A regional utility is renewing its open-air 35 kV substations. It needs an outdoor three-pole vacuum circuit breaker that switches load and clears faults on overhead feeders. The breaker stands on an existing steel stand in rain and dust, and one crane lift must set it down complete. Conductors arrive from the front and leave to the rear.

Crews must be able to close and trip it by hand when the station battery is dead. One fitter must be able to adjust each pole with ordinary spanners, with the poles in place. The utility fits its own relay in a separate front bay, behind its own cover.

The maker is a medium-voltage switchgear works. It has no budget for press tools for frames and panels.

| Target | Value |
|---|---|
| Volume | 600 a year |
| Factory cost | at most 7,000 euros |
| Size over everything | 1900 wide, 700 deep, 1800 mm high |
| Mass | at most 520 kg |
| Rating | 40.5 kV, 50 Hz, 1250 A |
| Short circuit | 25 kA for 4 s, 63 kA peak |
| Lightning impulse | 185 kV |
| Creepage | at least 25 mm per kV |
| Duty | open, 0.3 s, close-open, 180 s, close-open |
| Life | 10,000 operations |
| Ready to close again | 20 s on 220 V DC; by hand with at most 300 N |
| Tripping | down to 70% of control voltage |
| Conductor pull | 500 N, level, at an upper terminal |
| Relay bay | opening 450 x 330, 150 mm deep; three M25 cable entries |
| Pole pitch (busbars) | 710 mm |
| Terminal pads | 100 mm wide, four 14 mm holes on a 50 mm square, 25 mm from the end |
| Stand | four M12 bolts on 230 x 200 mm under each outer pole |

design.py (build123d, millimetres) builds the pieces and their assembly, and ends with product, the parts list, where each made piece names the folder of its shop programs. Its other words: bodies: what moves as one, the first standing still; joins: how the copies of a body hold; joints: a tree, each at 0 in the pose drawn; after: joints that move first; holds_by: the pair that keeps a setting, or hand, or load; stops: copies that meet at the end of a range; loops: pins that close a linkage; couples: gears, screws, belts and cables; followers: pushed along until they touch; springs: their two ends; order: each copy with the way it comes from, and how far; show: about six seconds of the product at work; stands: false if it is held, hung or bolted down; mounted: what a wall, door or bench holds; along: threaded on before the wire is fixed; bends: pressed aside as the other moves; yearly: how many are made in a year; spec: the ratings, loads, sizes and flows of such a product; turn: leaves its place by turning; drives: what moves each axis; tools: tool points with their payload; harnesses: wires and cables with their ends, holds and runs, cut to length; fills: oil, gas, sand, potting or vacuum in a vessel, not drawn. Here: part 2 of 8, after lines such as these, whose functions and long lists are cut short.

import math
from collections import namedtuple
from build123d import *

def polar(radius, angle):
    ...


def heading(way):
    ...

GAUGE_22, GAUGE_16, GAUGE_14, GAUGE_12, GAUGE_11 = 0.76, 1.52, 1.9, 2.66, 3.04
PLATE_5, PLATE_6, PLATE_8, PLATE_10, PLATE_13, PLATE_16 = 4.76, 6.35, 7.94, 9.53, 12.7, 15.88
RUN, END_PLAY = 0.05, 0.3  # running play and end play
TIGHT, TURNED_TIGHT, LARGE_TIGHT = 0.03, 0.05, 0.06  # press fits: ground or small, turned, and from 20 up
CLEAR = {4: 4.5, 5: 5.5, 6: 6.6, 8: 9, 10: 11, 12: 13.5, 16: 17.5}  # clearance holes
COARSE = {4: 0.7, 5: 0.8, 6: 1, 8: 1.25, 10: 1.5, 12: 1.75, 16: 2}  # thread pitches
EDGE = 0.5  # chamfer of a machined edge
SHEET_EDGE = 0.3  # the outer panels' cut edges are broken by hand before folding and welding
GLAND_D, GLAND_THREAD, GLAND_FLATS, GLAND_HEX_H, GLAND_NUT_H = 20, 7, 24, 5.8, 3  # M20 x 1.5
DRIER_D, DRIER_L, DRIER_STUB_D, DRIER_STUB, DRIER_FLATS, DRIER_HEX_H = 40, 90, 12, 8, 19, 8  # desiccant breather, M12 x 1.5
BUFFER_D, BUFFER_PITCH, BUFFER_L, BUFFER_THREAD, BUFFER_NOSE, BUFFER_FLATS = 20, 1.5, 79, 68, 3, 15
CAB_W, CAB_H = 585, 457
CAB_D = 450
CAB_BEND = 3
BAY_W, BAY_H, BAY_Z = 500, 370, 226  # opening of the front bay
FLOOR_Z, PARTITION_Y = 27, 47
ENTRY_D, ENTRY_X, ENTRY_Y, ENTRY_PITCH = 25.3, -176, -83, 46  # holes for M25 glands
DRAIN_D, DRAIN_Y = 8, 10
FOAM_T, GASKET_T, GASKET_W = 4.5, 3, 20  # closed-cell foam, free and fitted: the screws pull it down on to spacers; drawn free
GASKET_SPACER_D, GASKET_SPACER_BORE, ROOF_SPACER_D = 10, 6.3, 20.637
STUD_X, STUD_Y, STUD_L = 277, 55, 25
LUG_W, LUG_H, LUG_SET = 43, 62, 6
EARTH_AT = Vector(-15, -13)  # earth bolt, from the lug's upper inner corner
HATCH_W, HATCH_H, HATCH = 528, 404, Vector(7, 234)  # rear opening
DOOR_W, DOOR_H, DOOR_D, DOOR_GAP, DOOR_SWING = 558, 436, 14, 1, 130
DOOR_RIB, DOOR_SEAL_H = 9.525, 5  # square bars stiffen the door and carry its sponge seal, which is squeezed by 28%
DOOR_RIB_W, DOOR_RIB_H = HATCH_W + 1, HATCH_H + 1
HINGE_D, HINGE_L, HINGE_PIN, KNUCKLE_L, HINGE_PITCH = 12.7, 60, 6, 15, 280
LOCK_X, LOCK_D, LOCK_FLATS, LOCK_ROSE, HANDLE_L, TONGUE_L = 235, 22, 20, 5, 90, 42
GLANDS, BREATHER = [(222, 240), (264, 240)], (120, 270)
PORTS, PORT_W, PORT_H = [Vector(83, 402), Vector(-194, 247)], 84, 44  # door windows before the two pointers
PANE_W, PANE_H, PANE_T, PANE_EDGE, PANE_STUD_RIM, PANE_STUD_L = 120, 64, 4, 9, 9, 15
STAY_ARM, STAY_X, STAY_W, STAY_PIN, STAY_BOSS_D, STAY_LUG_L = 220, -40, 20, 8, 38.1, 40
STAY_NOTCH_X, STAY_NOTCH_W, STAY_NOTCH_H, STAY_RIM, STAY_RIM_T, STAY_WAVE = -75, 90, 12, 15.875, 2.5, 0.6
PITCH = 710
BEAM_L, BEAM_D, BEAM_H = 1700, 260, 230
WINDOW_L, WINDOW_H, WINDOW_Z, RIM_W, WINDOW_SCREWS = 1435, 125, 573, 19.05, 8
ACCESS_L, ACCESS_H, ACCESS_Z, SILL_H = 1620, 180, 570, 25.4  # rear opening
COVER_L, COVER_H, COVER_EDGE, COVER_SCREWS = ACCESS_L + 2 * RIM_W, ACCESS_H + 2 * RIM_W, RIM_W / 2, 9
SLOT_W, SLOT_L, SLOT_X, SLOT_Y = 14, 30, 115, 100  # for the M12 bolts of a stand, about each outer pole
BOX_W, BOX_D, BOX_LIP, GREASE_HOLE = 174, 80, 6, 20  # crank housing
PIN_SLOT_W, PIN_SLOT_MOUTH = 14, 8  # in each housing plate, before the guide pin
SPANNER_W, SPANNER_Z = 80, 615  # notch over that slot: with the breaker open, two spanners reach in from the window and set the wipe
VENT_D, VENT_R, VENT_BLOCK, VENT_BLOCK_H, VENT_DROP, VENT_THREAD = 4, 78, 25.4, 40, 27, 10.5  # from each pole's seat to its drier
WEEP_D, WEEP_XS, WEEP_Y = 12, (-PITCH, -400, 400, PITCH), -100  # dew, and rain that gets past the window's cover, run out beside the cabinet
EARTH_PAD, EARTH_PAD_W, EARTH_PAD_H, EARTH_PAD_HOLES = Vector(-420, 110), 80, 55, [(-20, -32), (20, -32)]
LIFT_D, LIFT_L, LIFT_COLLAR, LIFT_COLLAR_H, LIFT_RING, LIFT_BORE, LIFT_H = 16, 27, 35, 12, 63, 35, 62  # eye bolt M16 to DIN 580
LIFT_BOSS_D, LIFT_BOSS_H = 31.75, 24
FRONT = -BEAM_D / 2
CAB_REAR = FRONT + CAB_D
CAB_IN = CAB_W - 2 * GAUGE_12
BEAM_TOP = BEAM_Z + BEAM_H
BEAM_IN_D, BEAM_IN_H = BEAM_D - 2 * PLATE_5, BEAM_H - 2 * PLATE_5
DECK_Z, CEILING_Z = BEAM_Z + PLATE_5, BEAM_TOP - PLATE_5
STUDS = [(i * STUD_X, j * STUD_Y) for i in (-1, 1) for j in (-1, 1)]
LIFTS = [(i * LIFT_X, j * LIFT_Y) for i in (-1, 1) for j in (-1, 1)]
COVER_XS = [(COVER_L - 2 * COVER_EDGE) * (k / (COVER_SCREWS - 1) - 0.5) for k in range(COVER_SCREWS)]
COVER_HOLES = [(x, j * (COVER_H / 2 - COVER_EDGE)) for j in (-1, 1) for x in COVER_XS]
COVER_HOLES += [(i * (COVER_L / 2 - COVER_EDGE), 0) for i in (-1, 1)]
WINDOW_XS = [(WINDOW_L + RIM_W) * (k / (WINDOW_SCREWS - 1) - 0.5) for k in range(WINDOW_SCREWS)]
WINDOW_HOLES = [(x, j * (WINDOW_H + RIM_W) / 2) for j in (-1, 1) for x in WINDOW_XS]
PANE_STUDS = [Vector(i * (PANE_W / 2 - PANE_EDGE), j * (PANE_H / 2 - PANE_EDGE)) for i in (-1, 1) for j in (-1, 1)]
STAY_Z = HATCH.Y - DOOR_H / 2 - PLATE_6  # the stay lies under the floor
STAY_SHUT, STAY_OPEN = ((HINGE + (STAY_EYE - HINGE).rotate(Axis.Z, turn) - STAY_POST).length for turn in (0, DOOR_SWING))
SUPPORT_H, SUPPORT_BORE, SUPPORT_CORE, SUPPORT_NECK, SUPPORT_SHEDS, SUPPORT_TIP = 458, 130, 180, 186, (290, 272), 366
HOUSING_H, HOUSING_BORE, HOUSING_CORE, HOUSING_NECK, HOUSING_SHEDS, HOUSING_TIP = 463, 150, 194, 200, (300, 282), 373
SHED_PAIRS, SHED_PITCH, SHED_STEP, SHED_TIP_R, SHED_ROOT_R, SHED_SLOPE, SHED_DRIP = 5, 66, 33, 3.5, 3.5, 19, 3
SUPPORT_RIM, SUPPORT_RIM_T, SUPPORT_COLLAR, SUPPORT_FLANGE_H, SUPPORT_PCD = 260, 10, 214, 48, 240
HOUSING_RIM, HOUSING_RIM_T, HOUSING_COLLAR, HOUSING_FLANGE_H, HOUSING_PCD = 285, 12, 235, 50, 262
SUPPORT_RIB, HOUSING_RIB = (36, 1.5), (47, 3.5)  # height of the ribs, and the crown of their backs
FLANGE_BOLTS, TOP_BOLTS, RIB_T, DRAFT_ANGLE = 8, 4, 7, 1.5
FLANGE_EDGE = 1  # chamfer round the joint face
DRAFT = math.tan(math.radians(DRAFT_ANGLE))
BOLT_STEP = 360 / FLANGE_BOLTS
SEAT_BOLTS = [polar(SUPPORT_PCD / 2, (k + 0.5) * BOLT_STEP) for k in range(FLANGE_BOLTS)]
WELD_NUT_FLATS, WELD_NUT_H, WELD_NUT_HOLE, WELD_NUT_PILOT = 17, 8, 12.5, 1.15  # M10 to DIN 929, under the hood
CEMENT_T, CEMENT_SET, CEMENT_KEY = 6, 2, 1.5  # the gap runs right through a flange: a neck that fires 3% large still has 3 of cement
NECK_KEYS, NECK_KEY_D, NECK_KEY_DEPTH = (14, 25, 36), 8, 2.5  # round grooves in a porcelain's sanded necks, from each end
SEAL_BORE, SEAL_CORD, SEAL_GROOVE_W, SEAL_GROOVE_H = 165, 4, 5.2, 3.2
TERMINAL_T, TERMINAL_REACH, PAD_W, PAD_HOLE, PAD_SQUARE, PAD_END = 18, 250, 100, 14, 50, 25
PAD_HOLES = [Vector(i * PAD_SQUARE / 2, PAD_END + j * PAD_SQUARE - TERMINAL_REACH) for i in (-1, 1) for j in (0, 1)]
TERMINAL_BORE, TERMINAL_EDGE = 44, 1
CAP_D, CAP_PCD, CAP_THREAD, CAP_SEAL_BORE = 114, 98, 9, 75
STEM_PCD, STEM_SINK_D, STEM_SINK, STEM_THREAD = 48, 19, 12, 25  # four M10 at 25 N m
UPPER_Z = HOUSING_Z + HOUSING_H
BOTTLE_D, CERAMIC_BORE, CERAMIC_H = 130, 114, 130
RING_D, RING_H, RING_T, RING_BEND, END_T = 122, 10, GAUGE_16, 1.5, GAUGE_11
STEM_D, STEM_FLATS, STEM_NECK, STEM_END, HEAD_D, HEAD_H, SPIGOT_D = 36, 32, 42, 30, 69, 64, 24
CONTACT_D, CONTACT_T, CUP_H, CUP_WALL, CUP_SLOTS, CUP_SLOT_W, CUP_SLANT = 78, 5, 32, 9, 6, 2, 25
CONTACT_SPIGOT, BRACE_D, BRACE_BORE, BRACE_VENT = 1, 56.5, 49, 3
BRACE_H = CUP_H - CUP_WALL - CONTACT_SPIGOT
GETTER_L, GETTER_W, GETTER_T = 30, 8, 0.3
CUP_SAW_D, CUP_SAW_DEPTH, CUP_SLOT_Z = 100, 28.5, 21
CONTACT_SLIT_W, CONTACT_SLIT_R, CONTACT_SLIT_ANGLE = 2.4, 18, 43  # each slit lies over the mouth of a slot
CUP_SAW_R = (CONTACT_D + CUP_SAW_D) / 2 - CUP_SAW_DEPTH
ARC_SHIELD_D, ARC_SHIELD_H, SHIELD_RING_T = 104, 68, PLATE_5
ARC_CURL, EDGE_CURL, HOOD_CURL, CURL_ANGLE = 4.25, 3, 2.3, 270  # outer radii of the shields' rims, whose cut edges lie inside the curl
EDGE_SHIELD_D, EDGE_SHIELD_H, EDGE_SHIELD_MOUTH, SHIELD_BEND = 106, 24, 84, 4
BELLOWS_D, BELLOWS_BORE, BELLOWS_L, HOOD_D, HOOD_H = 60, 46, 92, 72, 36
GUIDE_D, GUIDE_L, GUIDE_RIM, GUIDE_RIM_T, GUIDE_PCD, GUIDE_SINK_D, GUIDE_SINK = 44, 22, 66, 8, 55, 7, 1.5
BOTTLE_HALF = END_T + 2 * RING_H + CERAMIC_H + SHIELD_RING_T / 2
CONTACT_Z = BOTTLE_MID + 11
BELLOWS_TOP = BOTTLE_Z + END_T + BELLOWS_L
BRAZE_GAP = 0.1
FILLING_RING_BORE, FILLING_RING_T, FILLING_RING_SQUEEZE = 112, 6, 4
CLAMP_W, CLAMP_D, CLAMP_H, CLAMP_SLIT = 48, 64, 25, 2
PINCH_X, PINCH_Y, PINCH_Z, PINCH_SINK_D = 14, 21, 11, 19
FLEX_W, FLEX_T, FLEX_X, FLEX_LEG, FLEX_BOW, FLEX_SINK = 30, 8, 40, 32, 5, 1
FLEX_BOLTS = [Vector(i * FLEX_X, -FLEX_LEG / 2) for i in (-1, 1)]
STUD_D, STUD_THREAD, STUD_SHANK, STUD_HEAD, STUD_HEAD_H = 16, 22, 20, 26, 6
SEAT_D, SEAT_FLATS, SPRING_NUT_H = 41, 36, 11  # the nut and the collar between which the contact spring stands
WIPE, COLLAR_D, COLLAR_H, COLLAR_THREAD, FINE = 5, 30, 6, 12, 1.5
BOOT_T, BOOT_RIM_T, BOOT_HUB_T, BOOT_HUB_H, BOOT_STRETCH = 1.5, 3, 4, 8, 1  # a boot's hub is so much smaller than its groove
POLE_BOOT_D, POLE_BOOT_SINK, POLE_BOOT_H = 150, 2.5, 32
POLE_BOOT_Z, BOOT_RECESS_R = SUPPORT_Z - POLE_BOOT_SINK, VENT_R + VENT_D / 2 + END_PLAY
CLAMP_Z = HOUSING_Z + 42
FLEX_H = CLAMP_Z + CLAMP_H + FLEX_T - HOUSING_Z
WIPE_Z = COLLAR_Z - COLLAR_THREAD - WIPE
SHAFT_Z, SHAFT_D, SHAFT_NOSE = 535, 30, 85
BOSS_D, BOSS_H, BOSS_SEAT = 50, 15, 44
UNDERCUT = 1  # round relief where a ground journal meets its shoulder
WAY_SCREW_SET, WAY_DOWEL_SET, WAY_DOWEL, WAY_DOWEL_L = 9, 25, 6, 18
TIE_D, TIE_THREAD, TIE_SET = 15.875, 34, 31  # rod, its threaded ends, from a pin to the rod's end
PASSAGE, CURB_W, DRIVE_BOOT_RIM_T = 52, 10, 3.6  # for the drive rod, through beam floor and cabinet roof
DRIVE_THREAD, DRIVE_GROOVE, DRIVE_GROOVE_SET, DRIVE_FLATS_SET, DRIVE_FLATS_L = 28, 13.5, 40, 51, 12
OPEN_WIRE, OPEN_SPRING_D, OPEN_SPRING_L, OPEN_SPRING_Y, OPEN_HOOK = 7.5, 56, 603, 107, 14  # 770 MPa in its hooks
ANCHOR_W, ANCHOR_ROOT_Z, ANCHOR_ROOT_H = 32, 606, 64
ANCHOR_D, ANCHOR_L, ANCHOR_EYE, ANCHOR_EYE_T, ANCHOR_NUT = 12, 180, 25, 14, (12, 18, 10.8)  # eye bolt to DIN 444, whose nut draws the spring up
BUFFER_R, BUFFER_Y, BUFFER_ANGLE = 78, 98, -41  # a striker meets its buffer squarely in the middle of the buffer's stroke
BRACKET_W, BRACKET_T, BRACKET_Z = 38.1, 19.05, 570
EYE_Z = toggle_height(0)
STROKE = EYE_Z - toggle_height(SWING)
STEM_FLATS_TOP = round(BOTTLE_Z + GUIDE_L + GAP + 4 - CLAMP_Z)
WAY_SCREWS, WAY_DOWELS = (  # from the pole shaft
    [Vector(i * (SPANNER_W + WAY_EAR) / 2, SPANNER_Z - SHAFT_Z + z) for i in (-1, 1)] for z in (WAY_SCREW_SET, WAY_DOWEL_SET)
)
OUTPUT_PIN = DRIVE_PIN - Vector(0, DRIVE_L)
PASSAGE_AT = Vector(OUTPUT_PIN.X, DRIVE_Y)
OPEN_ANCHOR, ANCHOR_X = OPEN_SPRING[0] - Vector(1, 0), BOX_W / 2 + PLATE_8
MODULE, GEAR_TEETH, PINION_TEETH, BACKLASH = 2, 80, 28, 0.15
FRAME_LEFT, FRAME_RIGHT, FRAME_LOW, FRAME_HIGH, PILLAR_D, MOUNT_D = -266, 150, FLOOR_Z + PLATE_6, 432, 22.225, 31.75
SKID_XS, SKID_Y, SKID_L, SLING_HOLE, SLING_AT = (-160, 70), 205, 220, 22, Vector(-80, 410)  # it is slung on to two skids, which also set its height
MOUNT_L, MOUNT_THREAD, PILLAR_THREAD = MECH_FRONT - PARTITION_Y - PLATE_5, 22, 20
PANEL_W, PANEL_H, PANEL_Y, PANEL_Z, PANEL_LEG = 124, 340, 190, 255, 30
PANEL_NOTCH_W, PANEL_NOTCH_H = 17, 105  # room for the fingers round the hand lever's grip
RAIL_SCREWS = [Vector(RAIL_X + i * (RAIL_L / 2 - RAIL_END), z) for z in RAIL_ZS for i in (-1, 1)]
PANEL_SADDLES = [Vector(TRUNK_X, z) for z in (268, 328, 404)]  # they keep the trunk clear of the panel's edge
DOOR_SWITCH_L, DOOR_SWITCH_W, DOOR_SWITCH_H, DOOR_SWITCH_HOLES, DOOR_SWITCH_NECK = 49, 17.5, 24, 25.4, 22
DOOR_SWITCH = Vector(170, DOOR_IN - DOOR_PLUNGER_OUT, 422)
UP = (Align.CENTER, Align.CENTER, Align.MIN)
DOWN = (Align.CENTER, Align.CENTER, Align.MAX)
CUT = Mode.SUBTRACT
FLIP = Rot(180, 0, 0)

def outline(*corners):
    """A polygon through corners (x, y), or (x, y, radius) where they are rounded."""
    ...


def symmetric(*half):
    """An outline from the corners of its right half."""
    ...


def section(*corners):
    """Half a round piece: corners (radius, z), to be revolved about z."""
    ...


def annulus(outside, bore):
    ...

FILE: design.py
def tube(outside, bore, length):
    with BuildPart() as piece:
        extrude(annulus(outside, bore), length)
    return piece.part


def blind(d, length, core, depth):
    """A hole down from z = 0 that is finished over a length, and drilled deeper."""
    with BuildPart() as hole:
        revolve(section(
            (0, 0), (d / 2, 0), (d / 2, -length), (core / 2, -length), (core / 2, -depth), (0, -depth - core / 2 * math.tan(math.radians(20))),
        ), Axis.Z)
    return hole.part


def tapped(d, length):
    return blind(d, length, round(d - COARSE[d], 1), length + 3 * COARSE[d])


def threaded_end(d, shoulder, end, pitch=None):
    """Corners of an outside thread, from the relief at its shoulder to the chamfer at its end."""
    pitch = pitch or COARSE[d]
    root, step = d / 2 - 0.75 * pitch, math.copysign(pitch, end - shoulder)
    return [(root, shoulder), (root, shoulder + 2 * step), (d / 2, shoulder + 2 * step), (d / 2, end - 0.75 * step), (root, end)]


def sleeve(outside, bore, length):
    """A turned tube with its outer edges broken."""
    with BuildPart() as piece:
        Cylinder(outside / 2, length, align=UP)
        chamfer(piece.edges().filter_by(GeomType.CIRCLE), EDGE)
        Hole(bore / 2)
    return piece.part


def discs(diameter, places):
    with BuildSketch() as sketch:
        with Locations(*places):
            Circle(diameter / 2)
    return sketch.sketch


def arm(hub, length, end, angle=0):
    """A lever that tapers from the radius of its hub to that of its end."""
    side = math.degrees(math.acos((hub - end) / length))
    tip = polar(length, angle)
    with BuildSketch() as sketch:
        with BuildLine():
            heel = ThreePointArc(polar(hub, angle + side), polar(-hub, angle), polar(hub, angle - side))
            nose = ThreePointArc(tip + polar(end, angle - side), tip + polar(end, angle), tip + polar(end, angle + side))
            Line(heel @ 1, nose @ 0)
            Line(nose @ 1, heel @ 0)
        make_face()
    return sketch.sketch


def arc_slot(radius, first, last, width):
    with BuildSketch() as sketch:
        SlotArc(Edge.make_three_point_arc(*[polar(radius, a) for a in (first, (first + last) / 2, last)]), width)
    return sketch.sketch


def spline(size, turn=0, grip=0):
    """Straight spline to ISO 14. A hub that is pressed on is smaller by its grip."""
    teeth, minor, major, width = size
    with BuildSketch() as sketch:
        with PolarLocations(major / 2, teeth, turn):
            Rectangle(major / 2, width - grip)
        Circle((minor - grip) / 2)
        Circle((major - grip) / 2, mode=Mode.INTERSECT)
    return sketch.sketch


def flatted(diameter, low, high):
    """A circle with flats at x = low and x = high."""
    with BuildSketch() as sketch:
        Circle(diameter / 2)
        with Locations(((low + high) / 2, 0)):
            Rectangle(high - low, 2 * diameter, mode=Mode.INTERSECT)
    return sketch.sketch


def hexagon(flats):
    with BuildSketch() as sketch:
        RegularPolygon(flats / 2, 6, major_radius=False)
    return sketch.sketch


def channel(width, depth, wall, bend):
    """A folded U with its back on y = 0 and its legs toward +y."""
    out, inside = width / 2, width / 2 - wall
    return outline(
        (-out, depth), (-out, 0, bend + wall), (out, 0, bend + wall), (out, depth), (inside, depth),
        (inside, wall, bend), (-inside, wall, bend), (-inside, depth),
    )


def deburred(sheet, thickness):
    """A flat or folded sheet with its cut edges broken on both sides."""
    with BuildPart() as piece:
        add(sheet)
        folds = piece.faces().filter_by(GeomType.CYLINDER).edges().filter_by(GeomType.LINE)
        chamfer([edge for edge in piece.edges() if edge not in folds and abs(edge.length - thickness) > 1e-3], SHEET_EDGE)
    return piece.part


def curled(sheet, r, height, curl, side=-1):
    """A shield's section whose wall, of outer radius r, ends in a rim that is curled inward, or outward."""
    centre = Vector(r - GAUGE_22 / 2 + side * (curl - GAUGE_22 / 2), height - curl)
    fan = [centre + polar(2 * curl, 90 + side * (90 - CURL_ANGLE * k / 3)) for k in range(4)]
    with BuildSketch(Plane.XZ) as sketch:
        with Locations(centre):
            add(annulus(2 * curl, 2 * (curl - GAUGE_22)))
        add(outline(centre, *fan), mode=Mode.INTERSECT)
        add(sheet)
    return sketch.sketch


def cup(outside, height, mouth, wall=GAUGE_22, bend=SHIELD_BEND):
    """Half a spun cup that stands on its pierced floor."""
    r = outside / 2
    return outline((mouth / 2, 0), (r, 0, bend + wall), (r, height), (r - wall, height), (r - wall, wall, bend), (mouth / 2, wall))


def membrane(bend, *points):
    """The wall of a boot, along points (radius, z)."""
    with BuildSketch(Plane.XZ) as sketch:
        with BuildLine():
            FilletPolyline(*points, radius=bend)
            offset(amount=BOOT_T / 2)
        make_face()
    return sketch.sketch


def seal_groove(z, side, bore=SEAL_BORE):
    r = bore / 2
    return section((r, z), (r + SEAL_GROOVE_W, z), (r + SEAL_GROOVE_W, z + side * SEAL_GROOVE_H), (r, z + side * SEAL_GROOVE_H))


def hook_groove(root, wire, z):
    """The round groove in which a spring's hook lies."""
    return Plane.XZ * discs(wire + 1, [((root + wire + 1) / 2, z)])


def undercut(d, shoulder, side=1):
    return Plane.XZ * discs(UNDERCUT, [(d / 2, shoulder + side * UNDERCUT / 2)])


def gear_outline(teeth):
    """Involute teeth of 20 degrees, the first on +x."""
    pitch = MODULE * teeth / 2
    base, tip, root = pitch * math.cos(math.radians(20)), pitch + MODULE, pitch - 1.25 * MODULE
    start = max(base, root)

    def involute(r):
        return math.tan(math.acos(base / r)) - math.acos(base / r)

    def half(r):
        return math.degrees((math.pi * MODULE - BACKLASH) / (4 * pitch) + involute(pitch) - involute(r))

    step = 360 / teeth
    with BuildSketch() as sketch:
        with BuildLine():
            for a in [k * step for k in range(teeth)]:
                for side in (-1, 1):
                    ThreePointArc(*[polar(r, a + side * half(r)) for r in (start, pitch, tip)])
                    if start > root:
                        Line(polar(root, a + side * half(start)), polar(start, a + side * half(start)))
                ThreePointArc(polar(tip, a - half(tip)), polar(tip, a), polar(tip, a + half(tip)))
                ThreePointArc(polar(root, a + half(start)), polar(root, a + step / 2), polar(root, a + step - half(start)))
        make_face()
    return sketch.sketch


# Cabinet


def folded_shell():
    with BuildPart() as shell:
        extrude(channel(CAB_W, CAB_D, GAUGE_12, CAB_BEND), CAB_H)
        with Locations((0, 0, BAY_Z)):
            Box(BAY_W, 4 * GAUGE_12, BAY_H, mode=CUT)
    return shell.part


def make_cabinet_shell():
    return deburred(folded_shell(), GAUGE_12)


def passage(rim=0):
    with BuildSketch() as sketch:
        with Locations(PASSAGE_AT):
            Circle(PASSAGE / 2 + rim)
    return sketch.sketch


def cabinet_plan():
    """The inside of the cabinet from above, about the middle pole's axis."""
    front, rear = FRONT + GAUGE_12, CAB_REAR - GAUGE_12
    return outline((-CAB_IN / 2, front, CAB_BEND), (CAB_IN / 2, front, CAB_BEND), (CAB_IN / 2, rear), (-CAB_IN / 2, rear))


def make_cabinet_roof():
    with BuildPart() as roof:
        extrude(cabinet_plan(), PLATE_5)
        extrude(passage(), PLATE_5, mode=CUT)
    return roof.part


def make_cabinet_floor():
    with BuildPart() as floor:
        extrude(cabinet_plan(), GAUGE_12)
        with Locations((ENTRY_X, ENTRY_Y)), GridLocations(ENTRY_PITCH, 0, 3, 1):
            Hole(ENTRY_D / 2)
        with Locations((ENTRY_X, DRAIN_Y)):
            Hole(DRAIN_D / 2)
        with Locations(*GLANDS, BREATHER):
            Hole((GLAND_D + 0.3) / 2)  # gland hole M20
    return deburred(floor.part, GAUGE_12)


def make_partition():
    with BuildPart() as wall:
        Box(CAB_IN, CAB_H - PLATE_5 - FLOOR_Z, PLATE_5, align=(Align.CENTER, Align.MIN, Align.MIN))
    return wall.part


def make_mechanism_boss():
    with BuildPart() as boss:
        Cylinder(MOUNT_D / 2, MOUNT_L, align=UP)
        chamfer(boss.edges().sort_by(Axis.Z)[-1], EDGE)
        with Locations((0, 0, MOUNT_L)):
            add(tapped(12, MOUNT_THREAD), mode=CUT)
    return boss.part


def make_mechanism_skid():
    with BuildPart() as bar:
        Box(SKID_L, RIM_W, PLATE_6, align=UP)
    return bar.part


def make_door_frame():
    with BuildPart() as frame:
        with BuildSketch():
            Rectangle(CAB_IN, CAB_H, align=(Align.CENTER, Align.MIN))
            with Locations(HATCH):
                RectangleRounded(HATCH_W, HATCH_H, 5, mode=CUT)
            with Locations((STAY_NOTCH_X, 0)):
                RectangleRounded(STAY_NOTCH_W, 2 * STAY_NOTCH_H, 2, mode=CUT)
        extrude(amount=GAUGE_12)
    return deburred(frame.part, GAUGE_12)


def make_earth_lug():
    with BuildPart() as lug:
        with BuildSketch():
            with BuildLine():
                Polyline((0, -LUG_H), (0, 0), (-LUG_W, 0))
                RadiusArc((-LUG_W, 0), (0, -LUG_H), -100)
            make_face()
        extrude(amount=PLATE_13)
        with Locations(EARTH_AT):
            Hole(6)  # M12
    return lug.part


def folded_door():
    corner = 2 * GAUGE_14 + EDGE  # the folds end just short of each other
    with BuildPart() as door:
        extrude(Plane.XZ * channel(DOOR_W, DOOR_D, GAUGE_14, GAUGE_14), DOOR_H / 2 - corner, both=True)
        extrude(Plane.YZ * channel(DOOR_H, DOOR_D, GAUGE_14, GAUGE_14), DOOR_W / 2 - corner, both=True)
        extrude(Pos(LOCK_X, 0) * flatted(LOCK_D + 0.3, -LOCK_FLATS / 2 - 0.1, LOCK_FLATS / 2 + 0.1), GAUGE_14, mode=CUT)
        with BuildSketch():
            with Locations(*[port - HATCH for port in PORTS]):
                RectangleRounded(PORT_W, PORT_H, 8)
        extrude(amount=GAUGE_14, mode=CUT)
    return door.part


def make_door():
    return deburred(folded_door(), GAUGE_14)


def pane_outline(holes):
    with BuildSketch() as sketch:
        RectangleRounded(PANE_W, PANE_H, PANE_EDGE)
        add(discs(holes, PANE_STUDS), mode=CUT)
    return sketch.sketch


def make_door_pane():
    with BuildPart() as pane:
        extrude(pane_outline(5), PANE_T)
    return pane.part


def make_pane_gasket():
    with BuildPart() as gasket:
        with BuildSketch():
            add(pane_outline(GASKET_SPACER_D + END_PLAY))
            RectangleRounded(PORT_W, PORT_H, 8, mode=CUT)
        extrude(amount=FOAM_T)
    return gasket.part


def make_door_stay():
    """Its slot ends the door's swing; a wave washer at each end brakes it against the wind."""
    with BuildPart() as stay:
        with BuildSketch():
            add(arm(STAY_W / 2, STAY_OPEN, STAY_W / 2))
            Circle(STAY_PIN / 2 + 0.1, mode=CUT)
            SlotCenterPoint(((STAY_SHUT - 2 + STAY_OPEN) / 2, 0), (STAY_OPEN - 0.1, 0), STAY_PIN + 0.2, mode=CUT)
        extrude(amount=GAUGE_11)
    return stay.part


def make_stay_lug():
    with BuildPart() as lug:
        Box(STAY_LUG_L, PLATE_13, PLATE_6, align=UP)
        Hole(3)  # M6
    return lug.part


def make_stay_boss():
    return sleeve(STAY_BOSS_D, 6, FLOOR_Z - GAUGE_12 - STAY_Z)  # M6


def make_stay_bush():
    with BuildPart() as bush:
        Cylinder(STAY_RIM / 2, STAY_RIM_T, align=DOWN)
        Cylinder(STAY_PIN / 2 - RUN, GAUGE_11 + STAY_WAVE, align=UP)
        Hole(3.05)
    return bush.part


def make_switch_tab():
    """Hangs from the roof and carries the door switch."""
    w, top, low = DOOR_SWITCH_H / 2, CAB_H - PLATE_5 - DOOR_SWITCH.Z, -DOOR_SWITCH_L / 2
    with BuildPart() as tab:
        extrude(outline((-w, top), (-w, low, 4), (w, low, 4), (w, top)), PLATE_5)
        with GridLocations(0, DOOR_SWITCH_HOLES, 1, 2):
            Hole(2)  # M4
    return tab.part


def make_frame_knuckle():
    return sleeve(HINGE_D, HINGE_PIN - TIGHT, KNUCKLE_L)


def make_door_knuckle():
    return sleeve(HINGE_D, HINGE_PIN + 0.2, HINGE_L - 2 * KNUCKLE_L - END_PLAY)


def make_door_rail():
    with BuildPart() as bar:
        Box(DOOR_RIB_W + 2 * DOOR_RIB, DOOR_RIB, DOOR_RIB, align=UP)
    return bar.part


def make_door_stile():
    with BuildPart() as bar:
        Box(DOOR_RIB_H, DOOR_RIB, DOOR_RIB, align=UP)
    return bar.part


def make_door_seal():
    with BuildPart() as seal:
        with BuildSketch():
            RectangleRounded(DOOR_RIB_W + 2 * DOOR_RIB, DOOR_RIB_H + 2 * DOOR_RIB, 3)
            RectangleRounded(DOOR_RIB_W, DOOR_RIB_H, 1, mode=CUT)
        extrude(amount=DOOR_SEAL_H)
    return seal.part


def make_cabinet_gasket():
    """A frame, with a bar across it round the drive rod's passage."""
    with BuildPart() as gasket:
        with BuildSketch():
            RectangleRounded(CAB_W, BEAM_IN_D, 5)
            add(passage(CURB_W + 1), mode=CUT)
            add(discs(ROOF_SPACER_D + END_PLAY, STUDS), mode=CUT)
            for side in (-1, 1):
                near, far = PASSAGE_AT.X + side * (PASSAGE / 2 + CURB_W + GASKET_W / 2), side * (STUD_X - GASKET_W)
                with Locations(((near + far) / 2, 0)):
                    RectangleRounded(abs(far - near), BEAM_IN_D - 2 * GASKET_W, 10, mode=CUT)
        extrude(amount=FOAM_T)
    return gasket.part


def make_roof_spacer():
    return tube(ROOF_SPACER_D, CLEAR[12], GASKET_T)


def make_control_panel():
    t = PLATE_5
    with BuildPart() as panel:
        extrude(outline((-PANEL_W, 0), (0, 0, 2 * t), (0, -PANEL_LEG), (-t, -PANEL_LEG), (-t, -t, t), (-PANEL_W, -t)), PANEL_H / 2, both=True)
        with BuildSketch(Plane.XZ), Locations((-PANEL_W, -PANEL_H / 2)):
            RectangleRounded(2 * PANEL_NOTCH_W, 2 * PANEL_NOTCH_H, 10)
        extrude(amount=t, mode=CUT)
        extrude(Plane.XZ * discs(4, [p - Vector(CAB_IN / 2, PANEL_Z) for p in RAIL_SCREWS + PANEL_SADDLES]), t, mode=CUT)  # M4
    return panel.part


# Beam


def folded_hood():
    """Top, front and rear of the beam, folded from one sheet; it lies on its top."""
    with BuildPart() as hood:
        extrude(Plane.YZ * channel(BEAM_D, BEAM_H, PLATE_5, PLATE_5), BEAM_L / 2, both=True)
        with BuildSketch(Plane.XZ):
            with Locations((0, BEAM_TOP - WINDOW_Z)):
                Rectangle(WINDOW_L, WINDOW_H)
        extrude(amount=BEAM_D, mode=CUT)
        with BuildSketch(Plane.XZ):  # access to the links
            with Locations((0, BEAM_TOP - ACCESS_Z)):
                RectangleRounded(ACCESS_L, ACCESS_H, 5)
            with Locations((0, BEAM_H)):  # the short leg clears the brake's ram
                Rectangle(BEAM_L, 2 * SILL_H)
        extrude(amount=-BEAM_D, mode=CUT)
        with BuildSketch():
            with GridLocations(PITCH, 0, 3, 1):
                Circle(SUPPORT_BORE / 2)
                with Locations((0, -VENT_R)):  # for the vent block and its weld
                    RectangleRounded(VENT_BLOCK + 12, VENT_BLOCK + 12, 2.5)
            add(discs(CLEAR[LIFT_D], LIFTS))
        extrude(amount=PLATE_5, mode=CUT)
    return hood.part


def make_beam_hood():
    with BuildPart() as hood:
        add(deburred(folded_hood(), PLATE_5))
        with GridLocations(PITCH, 0, 3, 1), Locations(*SEAT_BOLTS):
            Hole(WELD_NUT_HOLE / 2)
    return hood.part


def make_beam_sill():
    with BuildPart() as bar:
        Box(BEAM_L, SILL_H, PLATE_5, align=UP)
    return bar.part


def make_beam_floor():
    with BuildPart() as floor:
        with BuildSketch():
            Rectangle(BEAM_L, BEAM_IN_D)
            add(passage(), mode=CUT)
            add(discs(CLEAR[12], STUDS), mode=CUT)
            with GridLocations(2 * PITCH, 0, 2, 1), GridLocations(2 * SLOT_X, 2 * SLOT_Y, 2, 2):
                SlotOverall(SLOT_L, SLOT_W, mode=CUT)
            add(discs(WEEP_D, [(x, WEEP_Y) for x in WEEP_XS]), mode=CUT)
        extrude(amount=PLATE_5)
    return deburred(floor.part, PLATE_5)


def make_passage_curb():
    """Keeps water on the beam's floor out of the cabinet."""
    with BuildPart() as curb:
        extrude(passage(CURB_W), PLATE_10)
        extrude(passage(), PLATE_10, mode=CUT)
    return curb.part


def make_drive_boot():
    """Closes the cabinet's roof round the drive rod. Its rim is squeezed between roof and beam, and it turns inside out as the breaker opens."""
    r, bore, hub = PASSAGE / 2, (DRIVE_GROOVE - BOOT_STRETCH) / 2, OUTPUT_PIN.Y + TIE_SET + DRIVE_GROOVE_SET - CAB_H - GASKET_T / 2
    low = hub + BOOT_HUB_H / 2
    with BuildPart() as boot:
        revolve(membrane(3, (r + 2, 0), (r - 2, 0), (bore + 9, low), (bore + 2, low)), Axis.Z)
        extrude(annulus(PASSAGE + 2 * CURB_W, PASSAGE + 2), DRIVE_BOOT_RIM_T / 2, both=True)
        extrude(Plane.XY.offset(hub) * annulus(2 * (bore + BOOT_HUB_T), 2 * bore), BOOT_HUB_H)
    return boot.part


def make_earth_pad():
    """The station's earth bar is bolted to it, so that a flashover's current doesn't pass the cabinet's studs."""
    w = EARTH_PAD_W / 2
    with BuildPart() as pad:
        extrude(outline((-w, 0), (-w, -EARTH_PAD_H, 5), (w, -EARTH_PAD_H, 5), (w, 0)), PLATE_13)
        with Locations(*EARTH_PAD_HOLES):
            Hole(6)  # M12
    return pad.part


def make_beam_end():
    half = BEAM_IN_D / 2
    with BuildPart() as end:
        extrude(outline((-half, 0), (half, 0), (half, BEAM_IN_H, PLATE_5), (-half, BEAM_IN_H, PLATE_5)), PLATE_5)
    return end.part


def make_window_rail():
    with BuildPart() as bar:
        Box(WINDOW_L + 2 * RIM_W, RIM_W, PLATE_10, align=UP)
        with Locations(*[(x, 0) for x in WINDOW_XS]):
            Hole(3)  # M6
    return bar.part


def make_window_stile():
    with BuildPart() as bar:
        Box(WINDOW_H, RIM_W, PLATE_10, align=UP)
    return bar.part


def make_cover_rail():
    with BuildPart() as bar:
        Box(COVER_L, RIM_W, PLATE_10, align=UP)
        with Locations(*[(x, 0) for x in COVER_XS]):
            Hole(3)  # M6
    return bar.part


def make_cover_stile():
    with BuildPart() as bar:
        Box(ACCESS_H, RIM_W, PLATE_10, align=UP)
        Hole(3)  # M6
    return bar.part


def make_pole_seat():
    with BuildPart() as seat:
        extrude(annulus(SUPPORT_RIM, SUPPORT_BORE), PLATE_8)
        chamfer(seat.faces().sort_by(Axis.Z)[-1].outer_wire().edges(), EDGE)
        revolve(seal_groove(PLATE_8, -1), Axis.Z, mode=CUT)
        with Locations((0, 0, PLATE_8)):
            Hole(BOOT_RECESS_R, POLE_BOOT_SINK)  # for the boot's rim and the air that passes round it
        with Locations((0, -VENT_R)):
            Hole(VENT_D / 2)
        with PolarLocations(SUPPORT_PCD / 2, FLANGE_BOLTS, BOLT_STEP / 2):
            Hole(CLEAR[10] / 2)
    return seat.part


def make_vent_block():
    """Welded tight under a pole's seat; the drier is screwed into its side."""
    with BuildPart() as block:
        Box(VENT_BLOCK, VENT_BLOCK, VENT_BLOCK_H, align=DOWN)
        Hole(VENT_D / 2, VENT_DROP)
        with Locations(Pos(VENT_BLOCK / 2, 0, -VENT_DROP) * Rot(0, 90, 0)):
            add(blind(DRIER_STUB_D, VENT_THREAD, DRIER_STUB_D - FINE, VENT_THREAD + 4 * FINE), mode=CUT)  # M12 x 1.5
    return block.part


def make_housing_plate():
    """Carries a bearing and a guide plate. Nothing touches its slot, through which the guide is greased."""
    top, notch, low = CEILING_Z - SHAFT_Z, SPANNER_Z - SHAFT_Z, EYE_Z - STROKE - SHAFT_Z
    with BuildPart() as plate:
        with BuildSketch():
            add(symmetric(
                (BOX_W / 2, DECK_Z - SHAFT_Z), (BOX_W / 2, top), (SPANNER_W / 2, top), (SPANNER_W / 2, notch, 3),
                (PIN_SLOT_W / 2, notch, PIN_SLOT_MOUTH), (PIN_SLOT_W / 2, low),
            ))
            add(discs(PIN_SLOT_W, [(0, low)]), mode=CUT)
            Circle(BOSS_SEAT / 2, mode=CUT)
            add(discs(CLEAR[6], WAY_SCREWS), mode=CUT)
            add(discs(WAY_DOWEL, WAY_DOWELS), mode=CUT)
        extrude(amount=PLATE_10)
    return plate.part


def make_housing_side():
    with BuildPart() as side:
        with BuildSketch():
            with Locations((-BOX_LIP / 2, 0)):
                Rectangle(BOX_D + BOX_LIP, BEAM_IN_H, align=(Align.CENTER, Align.MIN))
            add(discs(GREASE_HOLE, [(0, SHAFT_Z - DECK_Z)]), mode=CUT)
            Circle(WEEP_D / 2, mode=CUT)
        extrude(amount=PLATE_8)
    return side.part


def make_lifting_boss():
    """Welded under the hood for an eye bolt."""
    return sleeve(LIFT_BOSS_D, LIFT_D, LIFT_BOSS_H)  # M16


def make_buffer_bracket():
    """Welded to the corner of a crank housing, under the tie rods."""
    with BuildPart() as bracket:
        with Locations((BRACKET_W / 2, 0)):
            Box(BUFFER_Y - BOX_D / 2 + BRACKET_W / 2, BRACKET_W, BRACKET_T, align=(Align.MAX, Align.CENTER, Align.MIN))
        Hole(BUFFER_D / 2)  # M20 x 1.5
    return bracket.part


def make_anchor_lug():
    """Welded flat on the side of the middle crank housing; its arm passes under the tie rod."""
    w, z, end, top = BOX_D / 2, OPEN_ANCHOR.Y, OPEN_SPRING_Y + ANCHOR_W / 2, ANCHOR_ROOT_Z + ANCHOR_ROOT_H
    low, high = z - ANCHOR_W / 2, z + ANCHOR_W / 2
    with BuildPart() as lug:
        extrude(outline((6 - w, ANCHOR_ROOT_Z), (w, low), (end, low, 8), (end, high, 8), (w - 6, high, 10), (w - 6, top), (6 - w, top)), PLATE_16)
        with Locations((OPEN_SPRING_Y, z)):
            Hole(CLEAR[ANCHOR_D] / 2)
    return lug.part


def make_beam_cover():
    with BuildPart() as cover:
        with BuildSketch():
            RectangleRounded(COVER_L, COVER_H, 8)
            add(discs(CLEAR[6], COVER_HOLES), mode=CUT)
        extrude(amount=GAUGE_12)
    return deburred(cover.part, GAUGE_12)


def make_cover_gasket():
    with BuildPart() as gasket:
        with BuildSketch():
            RectangleRounded(COVER_L, COVER_H, 8)
            RectangleRounded(ACCESS_L, ACCESS_H, 5, mode=CUT)
            add(discs(GASKET_SPACER_D + END_PLAY, COVER_HOLES), mode=CUT)
        extrude(amount=FOAM_T)
    return gasket.part


def make_window_cover():
    """Keeps rain off the links; it is taken off to set the poles."""
    with BuildPart() as cover:
        with BuildSketch():
            RectangleRounded(WINDOW_L + 2 * RIM_W, WINDOW_H + 2 * RIM_W, 8)
            add(discs(CLEAR[6], WINDOW_HOLES), mode=CUT)
        extrude(amount=GAUGE_12)
    return deburred(cover.part, GAUGE_12)


def make_window_gasket():
    with BuildPart() as gasket:
        with BuildSketch():
            RectangleRounded(WINDOW_L + 2 * RIM_W, WINDOW_H + 2 * RIM_W, 8)
            RectangleRounded(WINDOW_L, WINDOW_H, 5, mode=CUT)
            add(discs(GASKET_SPACER_D + END_PLAY, WINDOW_HOLES), mode=CUT)
        extrude(amount=FOAM_T)
    return gasket.part


# Porcelains, flanges and terminals


def neck_keys(neck, *ends):
    """The grooves by which the cement holds a porcelain; each end is its height and the way inward."""
    return discs(NECK_KEY_D, [((neck + NECK_KEY_D) / 2 - NECK_KEY_DEPTH, end + way * z) for end, way in ends for z in NECK_KEYS])


def porcelain_section(height, bore, core, neck, sheds, top_tip):
    """Large and small sheds in turn, each with a sloping top, a round tip and a drip underneath."""
    tips = [(d / 2 - SHED_TIP_R, top_tip - k * SHED_PITCH - j * SHED_STEP) for k in range(SHED_PAIRS) for j, d in enumerate(sheds)]
    with BuildSketch(Plane.XZ) as sketch:
        with BuildLine():
            last, roots = Vector(neck / 2, height), []
            for tip in tips:
                upper, lower = Vector(tip) + polar(SHED_TIP_R, 90 - SHED_SLOPE), Vector(tip) + polar(SHED_TIP_R, -90 - SHED_DRIP)
                above, below = (neck if tip == tips[0] else core) / 2, (neck if tip == tips[-1] else core) / 2
                start = Vector(above, upper.Y + (upper.X - above) * math.tan(math.radians(SHED_SLOPE)))
                end = Vector(below, lower.Y + (lower.X - below) * math.tan(math.radians(SHED_DRIP)))
                Polyline(last, start, upper)
                ThreePointArc(upper, Vector(tip) + polar(SHED_TIP_R, 0), lower)
                Line(lower, end)
                last, roots = end, roots + [start, end]
            Polyline(last, (neck / 2, 0), (bore / 2, 0), (bore / 2, height), (neck / 2, height))
        make_face()
        fillet([v for v in sketch.vertices() if any((Vector(v) - root).length < 1e-4 for root in roots)], SHED_ROOT_R)
        chamfer([v for v in sketch.vertices() if min(v.Y, height - v.Y) < 1e-4], 1.5)
        add(neck_keys(neck, (0, 1), (height, -1)), mode=CUT)
    return sketch.sketch


def make_support_porcelain():
    with BuildPart() as porcelain:
        revolve(porcelain_section(SUPPORT_H, SUPPORT_BORE, SUPPORT_CORE, SUPPORT_NECK, SUPPORT_SHEDS, SUPPORT_TIP), Axis.Z)
    return porcelain.part


def make_housing_porcelain():
    with BuildPart() as porcelain:
        revolve(porcelain_section(HOUSING_H, HOUSING_BORE, HOUSING_CORE, HOUSING_NECK, HOUSING_SHEDS, HOUSING_TIP), Axis.Z)
    return porcelain.part


def cement_wall(neck, height):
    """The flange's bore from its mouth down, with the groove that locks the cement."""
    r = neck / 2 + CEMENT_T
    return [(r, height), (r, height - 12), (r + CEMENT_KEY, height - 15), (r + CEMENT_KEY, 15), (r, 12)]

def flange_form(rim, rim_t, collar, height, rib):
    """The outside of a flange as it is cast: rim, collar and ribs, all with draft and fillets."""
    edge, top, side = rim / 2 - DRAFT * rim_t, collar / 2 - DRAFT * (height - rim_t), (RIB_T + DRAFT * height) / 2
    flank = [(side + 5, 1), (side + 5, rim_t), (side, rim_t, 3), (side - 0.5, rim_t + 4)]
    toe, shoulder = Vector(edge - 2, rim_t + 3), Vector(top + 3.5, rib[0])
    back = (toe + shoulder) / 2 + polar(rib[1], heading(shoulder - toe) - 90)
    with BuildPart() as ribs:
        with BuildSketch(Plane.XY.offset(rim_t)) as plan:
            Circle(collar / 2)
            with PolarLocations(rim / 4, FLANGE_BOLTS):
                Rectangle(rim / 2, 2 * side)
            fillet(plan.vertices().sort_by_distance((0, 0, 0))[: 2 * FLANGE_BOLTS], 3)
        extrude(amount=height - rim_t, taper=DRAFT_ANGLE)
        with BuildSketch(*[Plane.YZ.rotated((0, 0, k * BOLT_STEP)).offset(top - 4) for k in range(FLANGE_BOLTS)]):
            add(outline(*flank, *[(-y, *rest) for y, *rest in flank[::-1]]))
        extrude(amount=rim / 2 - top + 4)
        revolve(
            section((top - 3, 2), (edge - 1.6, 2), (toe.X, toe.Y, 6), (back.X, back.Y, 35), (shoulder.X, shoulder.Y, 3), (top - 3, shoulder.Y)),
            Axis.Z, mode=Mode.INTERSECT,
        )
    with BuildPart() as form:
        revolve(section((0, 0), (rim / 2, 0), (edge, rim_t, 1), (collar / 2, rim_t, 3), (top, height, 2), (0, height)), Axis.Z)
        add(ribs.part)
    return form.part


def flange(neck, rim, rim_t, collar, height, rib, pcd):
    with BuildPart() as casting:
        add(flange_form(rim, rim_t, collar, height, rib))
        chamfer(casting.faces().sort_by(Axis.Z)[0].edges(), FLANGE_EDGE)
        revolve(section((0, 0), (0, height), *cement_wall(neck, height), (neck / 2 + CEMENT_T, 0)), Axis.Z, mode=CUT)
        with PolarLocations(pcd / 2, FLANGE_BOLTS, BOLT_STEP / 2):
            Hole(CLEAR[10] / 2)
    return casting.part


def make_support_flange():
    return flange(SUPPORT_NECK, SUPPORT_RIM, SUPPORT_RIM_T, SUPPORT_COLLAR, SUPPORT_FLANGE_H, SUPPORT_RIB, SUPPORT_PCD)


def make_housing_flange():
    return flange(HOUSING_NECK, HOUSING_RIM, HOUSING_RIM_T, HOUSING_COLLAR, HOUSING_FLANGE_H, HOUSING_RIB, HOUSING_PCD)


def cement(neck, height):
    """Poured in a jig that centres the flange on the porcelain's bore, and whose rubber ring keeps it off the joint face."""
    with BuildPart() as joint:
        with BuildSketch(Plane.XZ):
            add(outline((neck / 2, CEMENT_SET), (neck / 2, height), *cement_wall(neck, height), (neck / 2 + CEMENT_T, CEMENT_SET)))
            add(neck_keys(neck, (0, 1)))
        revolve(axis=Axis.Z)
    return joint.part


def make_support_cement():
    return cement(SUPPORT_NECK, SUPPORT_FLANGE_H)


def make_housing_cement():
    return cement(HOUSING_NECK, HOUSING_FLANGE_H)


def terminal_outline():
    """A disc with its pad toward -y."""
    with BuildSketch() as sketch:
        Circle(HOUSING_RIM / 2)
        Rectangle(PAD_W, TERMINAL_REACH, align=(Align.CENTER, Align.MAX))
        corners = sketch.vertices().filter_by(lambda v: abs(abs(v.X) - PAD_W / 2) < 1e-4).group_by(Axis.Y)
        fillet(corners[1], 25)
        fillet(sketch.vertices().group_by(Axis.Y)[0], 5)
        add(discs(PAD_HOLE, PAD_HOLES), mode=CUT)
    return sketch.sketch


def terminal_plate(turn):
    """Its edges are broken against corona."""
    with BuildPart() as plate:
        extrude(Rot(0, 0, turn) * terminal_outline(), TERMINAL_T)
        chamfer([edge for face in plate.faces().filter_by(Axis.Z) for edge in face.outer_wire().edges()], TERMINAL_EDGE)
        chamfer([hole.edge() for face in plate.faces().filter_by(Axis.Z) for hole in face.inner_wires()], EDGE)
    return plate.part


def make_upper_terminal():
    with BuildPart() as plate:
        add(terminal_plate(0))
        revolve(seal_groove(0, 1), Axis.Z, mode=CUT)
        revolve(seal_groove(TERMINAL_T, -1, CAP_SEAL_BORE), Axis.Z, mode=CUT)
        with Locations((0, 0, TERMINAL_T)):
            with PolarLocations(HOUSING_PCD / 2, FLANGE_BOLTS, BOLT_STEP / 2):
                CounterSinkHole(5, 5 + EDGE, counter_sink_angle=90)  # M10
            with PolarLocations(STEM_PCD / 2, 4, 45):
                CounterBoreHole(CLEAR[10] / 2, STEM_SINK_D / 2, STEM_SINK)
            with PolarLocations(CAP_PCD / 2, 4):
                add(tapped(5, CAP_THREAD), mode=CUT)
    return plate.part


def make_lower_terminal():
    with BuildPart() as plate:
        add(terminal_plate(180))  # pad to the rear
        revolve(seal_groove(0, 1), Axis.Z, mode=CUT)
        revolve(seal_groove(TERMINAL_T, -1), Axis.Z, mode=CUT)
        Hole(TERMINAL_BORE / 2)
        with PolarLocations(HOUSING_PCD / 2, FLANGE_BOLTS):
            Hole(5)  # M10
        with PolarLocations(SUPPORT_PCD / 2, FLANGE_BOLTS, BOLT_STEP / 2):
            Hole(5)  # M10
        with Locations(*FLEX_BOLTS), Locations(FLIP):
            CounterBoreHole(CLEAR[8] / 2, STEM_SINK_D / 2, FLEX_SINK)
    return plate.part


def make_top_cap():
    with BuildPart() as cap:
        Cylinder(CAP_D / 2, GAUGE_11, align=UP)
        with PolarLocations(CAP_PCD / 2, 4):
            Hole(CLEAR[5] / 2)
    return cap.part


# Vacuum interrupter


def make_ceramic():
    with BuildPart() as ceramic:
        extrude(annulus(BOTTLE_D, CERAMIC_BORE), CERAMIC_H)
        chamfer(ceramic.edges().filter_by(GeomType.CIRCLE), EDGE)
    return ceramic.part


def make_sealing_ring():
    """Its edge is brazed to the ceramic, and yields as that cools."""
    r = RING_D / 2
    with BuildPart() as ring:
        revolve(section(
            (r - RING_T, 0, RING_BEND + RING_T), (BOTTLE_D / 2, 0), (BOTTLE_D / 2, RING_T),
            (r, RING_T, RING_BEND), (r, RING_H), (r - RING_T, RING_H),
        ), Axis.Z)
    return ring.part


def make_fixed_end_plate():
    with BuildPart() as plate:
        extrude(annulus(BOTTLE_D, STEM_D + BRAZE_GAP), END_T)
    return plate.part


def make_moving_end_plate():
    with BuildPart() as plate:
        extrude(annulus(BOTTLE_D, GUIDE_D), END_T)
    return plate.part


def make_arc_shield():
    """One of two halves, which meet in the shield ring. With the contacts open its rim is 18 from the bellows shield."""
    r, t, h = ARC_SHIELD_D / 2, GAUGE_22, ARC_SHIELD_H - ARC_CURL
    with BuildPart() as shield:
        revolve(curled(outline((r, 0), (r, h), (r - t, h), (r - t, 0)), r, ARC_SHIELD_H, ARC_CURL), Axis.Z)
    return shield.part


def make_shield_ring():
    """Lies between the middle sealing rings, and carries the floating arc shield."""
    return tube(BOTTLE_D, ARC_SHIELD_D + BRAZE_GAP, SHIELD_RING_T)


def make_edge_shield():
    with BuildPart() as shield:
        revolve(curled(cup(EDGE_SHIELD_D, EDGE_SHIELD_H - EDGE_CURL, EDGE_SHIELD_MOUTH), EDGE_SHIELD_D / 2, EDGE_SHIELD_H, EDGE_CURL), Axis.Z)
    return shield.part


def make_bellows_shield():
    with BuildPart() as shield:
        revolve(curled(cup(HOOD_D, HOOD_H - HOOD_CURL, STEM_D + BRAZE_GAP), HOOD_D / 2, HOOD_H, HOOD_CURL, 1), Axis.Z)
    return shield.part


def make_bellows():
    with BuildPart() as bellows:
        extrude(annulus(BELLOWS_D, BELLOWS_BORE), BELLOWS_L)
    return bellows.part


def make_fixed_stem():
    end, spigot = CONTACT_Z + CONTACT_T + CUP_H - UPPER_Z, (SPIGOT_D - BRAZE_GAP) / 2
    with BuildPart() as stem:
        revolve(section(
            (0, 0), (HEAD_D / 2, 0), (HEAD_D / 2, -HEAD_H), (STEM_D / 2, -HEAD_H), (STEM_D / 2, end),
            (spigot, end), (spigot, end - CUP_WALL), (0, end - CUP_WALL),
        ), Axis.Z)
        chamfer([stem.edges().filter_by(GeomType.CIRCLE).sort_by(Axis.Z)[k] for k in (0, -1)], EDGE)
        with PolarLocations(STEM_PCD / 2, 4, 45):
            add(tapped(10, STEM_THREAD), mode=CUT)
    return stem.part


def make_moving_stem():
    neck, end = BELLOWS_TOP + GAUGE_22 - CLAMP_Z, CONTACT_Z - CONTACT_T - CUP_H - CLAMP_Z
    foot, spigot = (STEM_END - RUN) / 2, (SPIGOT_D - BRAZE_GAP) / 2
    with BuildPart() as stem:
        revolve(section(
            (0, 0), (foot, 0), (foot, CLAMP_H), (STEM_D / 2, CLAMP_H), (STEM_D / 2, neck), (STEM_NECK / 2, neck),
            (STEM_NECK / 2, end), (spigot, end), (spigot, end + CUP_WALL), (0, end + CUP_WALL),
        ), Axis.Z)
        chamfer([stem.edges().filter_by(GeomType.CIRCLE).sort_by(Axis.Z)[k] for k in (0, -1)], EDGE)
        with GridLocations(STEM_FLATS + 10, 0, 2, 1):  # flats keep the bellows from twisting
            Box(10, STEM_D, STEM_FLATS_TOP, align=UP, mode=CUT)
        add(FLIP * tapped(STUD_D, STUD_THREAD + 3), mode=CUT)
    return stem.part


def cup_blank():
    r = CONTACT_D / 2
    with BuildPart() as blank:
        revolve(section((SPIGOT_D / 2, 0), (r, 0, 3), (r, CUP_H), (r - CUP_WALL, CUP_H), (r - CUP_WALL, CUP_WALL, 1), (SPIGOT_D / 2, CUP_WALL)), Axis.Z)
    return blank.part


def make_contact_cup():
    """Its slanted slots overlap, and lead the current round the rim; their axial field, about 3.4 mT a kA, keeps the arc diffuse."""
    with BuildPart() as carrier:
        add(cup_blank())
        with Locations((0, 0, CUP_SLOT_Z)), PolarLocations(CUP_SAW_R, CUP_SLOTS):
            Cylinder(CUP_SAW_D / 2, CUP_SLOT_W, rotation=(CUP_SLANT, 0, 0), mode=CUT)
    return carrier.part


def make_contact():
    r, spigot = CONTACT_D / 2, CONTACT_D / 2 - CUP_WALL - RUN
    with BuildPart() as contact:
        revolve(section((0, -CONTACT_SPIGOT), (spigot, -CONTACT_SPIGOT), (spigot, 0), (r, 0), (r, CONTACT_T, 3), (0, CONTACT_T)), Axis.Z)
        with BuildSketch(), PolarLocations(r, CUP_SLOTS, CONTACT_SLIT_ANGLE):  # slits against eddy currents
            SlotOverall(2 * (r - CONTACT_SLIT_R), CONTACT_SLIT_W)
        extrude(amount=CONTACT_T, both=True, mode=CUT)
    return contact.part


def make_contact_support():
    """Carries the contact force past the cup's soft, slotted wall; being stainless, it takes little of the current."""
    with BuildPart() as ring:
        add(sleeve(BRACE_D, BRACE_BORE, BRACE_H))
        extrude(Plane.YZ * discs(BRACE_VENT, [(0, BRACE_H / 2)]), BRACE_D, mode=CUT)
    return ring.part


def make_getter():
    """A strip that lies against the inside of the upper edge shield."""
    r = EDGE_SHIELD_D / 2 - GAUGE_22 - GETTER_T / 2
    with BuildPart() as strip:
        with BuildSketch(Plane.XZ), Locations((r, 0)):
            Rectangle(GETTER_T, GETTER_W)
        revolve(axis=Axis.Z, revolution_arc=math.degrees(GETTER_L / r))
    return strip.part


def make_stem_guide():
    with BuildPart() as guide:
        Cylinder(GUIDE_RIM / 2, GUIDE_RIM_T, align=DOWN)
        Cylinder(GUIDE_D / 2 - RUN, GUIDE_L, align=UP)
        chamfer(guide.edges().sort_by(Axis.Z)[-1], 1)
        extrude(flatted(STEM_D + 0.2, -STEM_FLATS / 2 - 0.1, STEM_FLATS / 2 + 0.1), GUIDE_L, both=True, mode=CUT)
        with PolarLocations(GUIDE_PCD / 2, 2, 90):
            CounterBoreHole(CLEAR[4] / 2, GUIDE_SINK_D / 2, GUIDE_SINK, GUIDE_RIM_T)  # over the flange of its stud
    return guide.part


def make_silicone_filling():
    """A soft gel that clings to ceramic and porcelain. It ends level with the interrupter, and swells into the air above it."""
    r, waist = BOTTLE_D / 2, RING_D / 2

    def ring(foot, way):
        return [(r, foot + way * RING_T), (waist, foot + way * RING_T, RING_BEND), (waist, foot + way * RING_H), (r, foot + way * RING_H)][::way]

    upper = [*ring(SHIELD_RING_T / 2, 1), *ring(BOTTLE_HALF - END_T, -1), (r, BOTTLE_HALF)]
    lower = [(x, -z, *bend) for x, z, *bend in upper[::-1]]
    with BuildPart() as filling:
        revolve(section(*lower, *upper, (HOUSING_BORE / 2, BOTTLE_HALF), (HOUSING_BORE / 2, -BOTTLE_HALF)), Axis.Z)
    return filling.part


def make_filling_ring():
    """The gel is poured on to it, and it gives as that swells."""
    return tube(HOUSING_BORE + FILLING_RING_SQUEEZE, FILLING_RING_BORE, FILLING_RING_T)


# Current joint and pull rod


def clamp_outline():
    with BuildSketch() as plan:
        Rectangle(CLAMP_W, CLAMP_D)
        Rectangle(2 * FLEX_X + FLEX_W, FLEX_LEG, align=(Align.CENTER, Align.MAX))
        fillet(plan.vertices(), 8)
    return plan.sketch


def make_stem_clamp():
    with BuildPart() as clamp:
        extrude(clamp_outline(), CLAMP_H)
        Hole(STEM_END / 2)
        Box(CLAMP_SLIT, CLAMP_D, CLAMP_H, align=(Align.CENTER, Align.MIN, Align.MIN), mode=CUT)
        with Locations(*FLEX_BOLTS):
            Hole(4)  # M8
        pinch = [(PINCH_Y, PINCH_Z)]
        extrude(Plane.YZ * discs(8, pinch), -CLAMP_W, mode=CUT)  # M8
        extrude(Plane.YZ * discs(CLEAR[8], pinch), CLAMP_W, mode=CUT)
        extrude(Plane.YZ.offset(PINCH_X) * discs(PINCH_SINK_D, pinch), CLAMP_W, mode=CUT)
    return clamp.part


def make_flexible_link():
    """A stack of copper foils, welded solid at both ends."""
    r = FLEX_H / 2
    with BuildPart() as link:
        with BuildSketch(Plane.YZ):
            with Locations((FLEX_BOW - FLEX_H, r)):
                SlotCenterToCenter(2 * FLEX_H, FLEX_H)
                SlotCenterToCenter(2 * FLEX_H, FLEX_H - 2 * FLEX_T, mode=CUT)
            with Locations((-FLEX_LEG, r)):
                Rectangle(2 * FLEX_H, 2 * FLEX_H, align=(Align.MIN, Align.CENTER), mode=Mode.INTERSECT)
        extrude(amount=FLEX_W / 2, both=True)
        with Locations((0, -FLEX_LEG / 2)):
            Hole(CLEAR[8] / 2)
    return link.part


def make_link_pad():
    with BuildPart() as pad:
        with BuildSketch():
            RectangleRounded(FLEX_W, FLEX_LEG, 3)
        extrude(amount=PLATE_8)
        Hole(4)  # M8
    return pad.part


def make_spring_stud():
    """Screws into the moving stem and carries the contact spring; the gap over its head is the wipe."""
    r, head, seat = (STUD_SHANK - 2 * RUN) / 2, STUD_HEAD / 2, WIPE_Z - CLAMP_Z
    with BuildPart() as stud:
        revolve(section(
            (0, STUD_THREAD), *threaded_end(STUD_D, -SPRING_NUT_H, STUD_THREAD)[::-1], (r, -SPRING_NUT_H), (r, seat),
            (head, seat), (head, seat - STUD_HEAD_H + EDGE), (head - EDGE, seat - STUD_HEAD_H), (0, seat - STUD_HEAD_H),
        ), Axis.Z)
    return stud.part


def make_spring_nut():
    """Closes the spring pack, and is then jammed against the moving stem to lock the stud."""
    with BuildPart() as nut:
        extrude(flatted(SEAT_D, -SEAT_FLATS / 2, SEAT_FLATS / 2), SPRING_NUT_H)
        Hole(STUD_D / 2)  # M16
    return nut.part
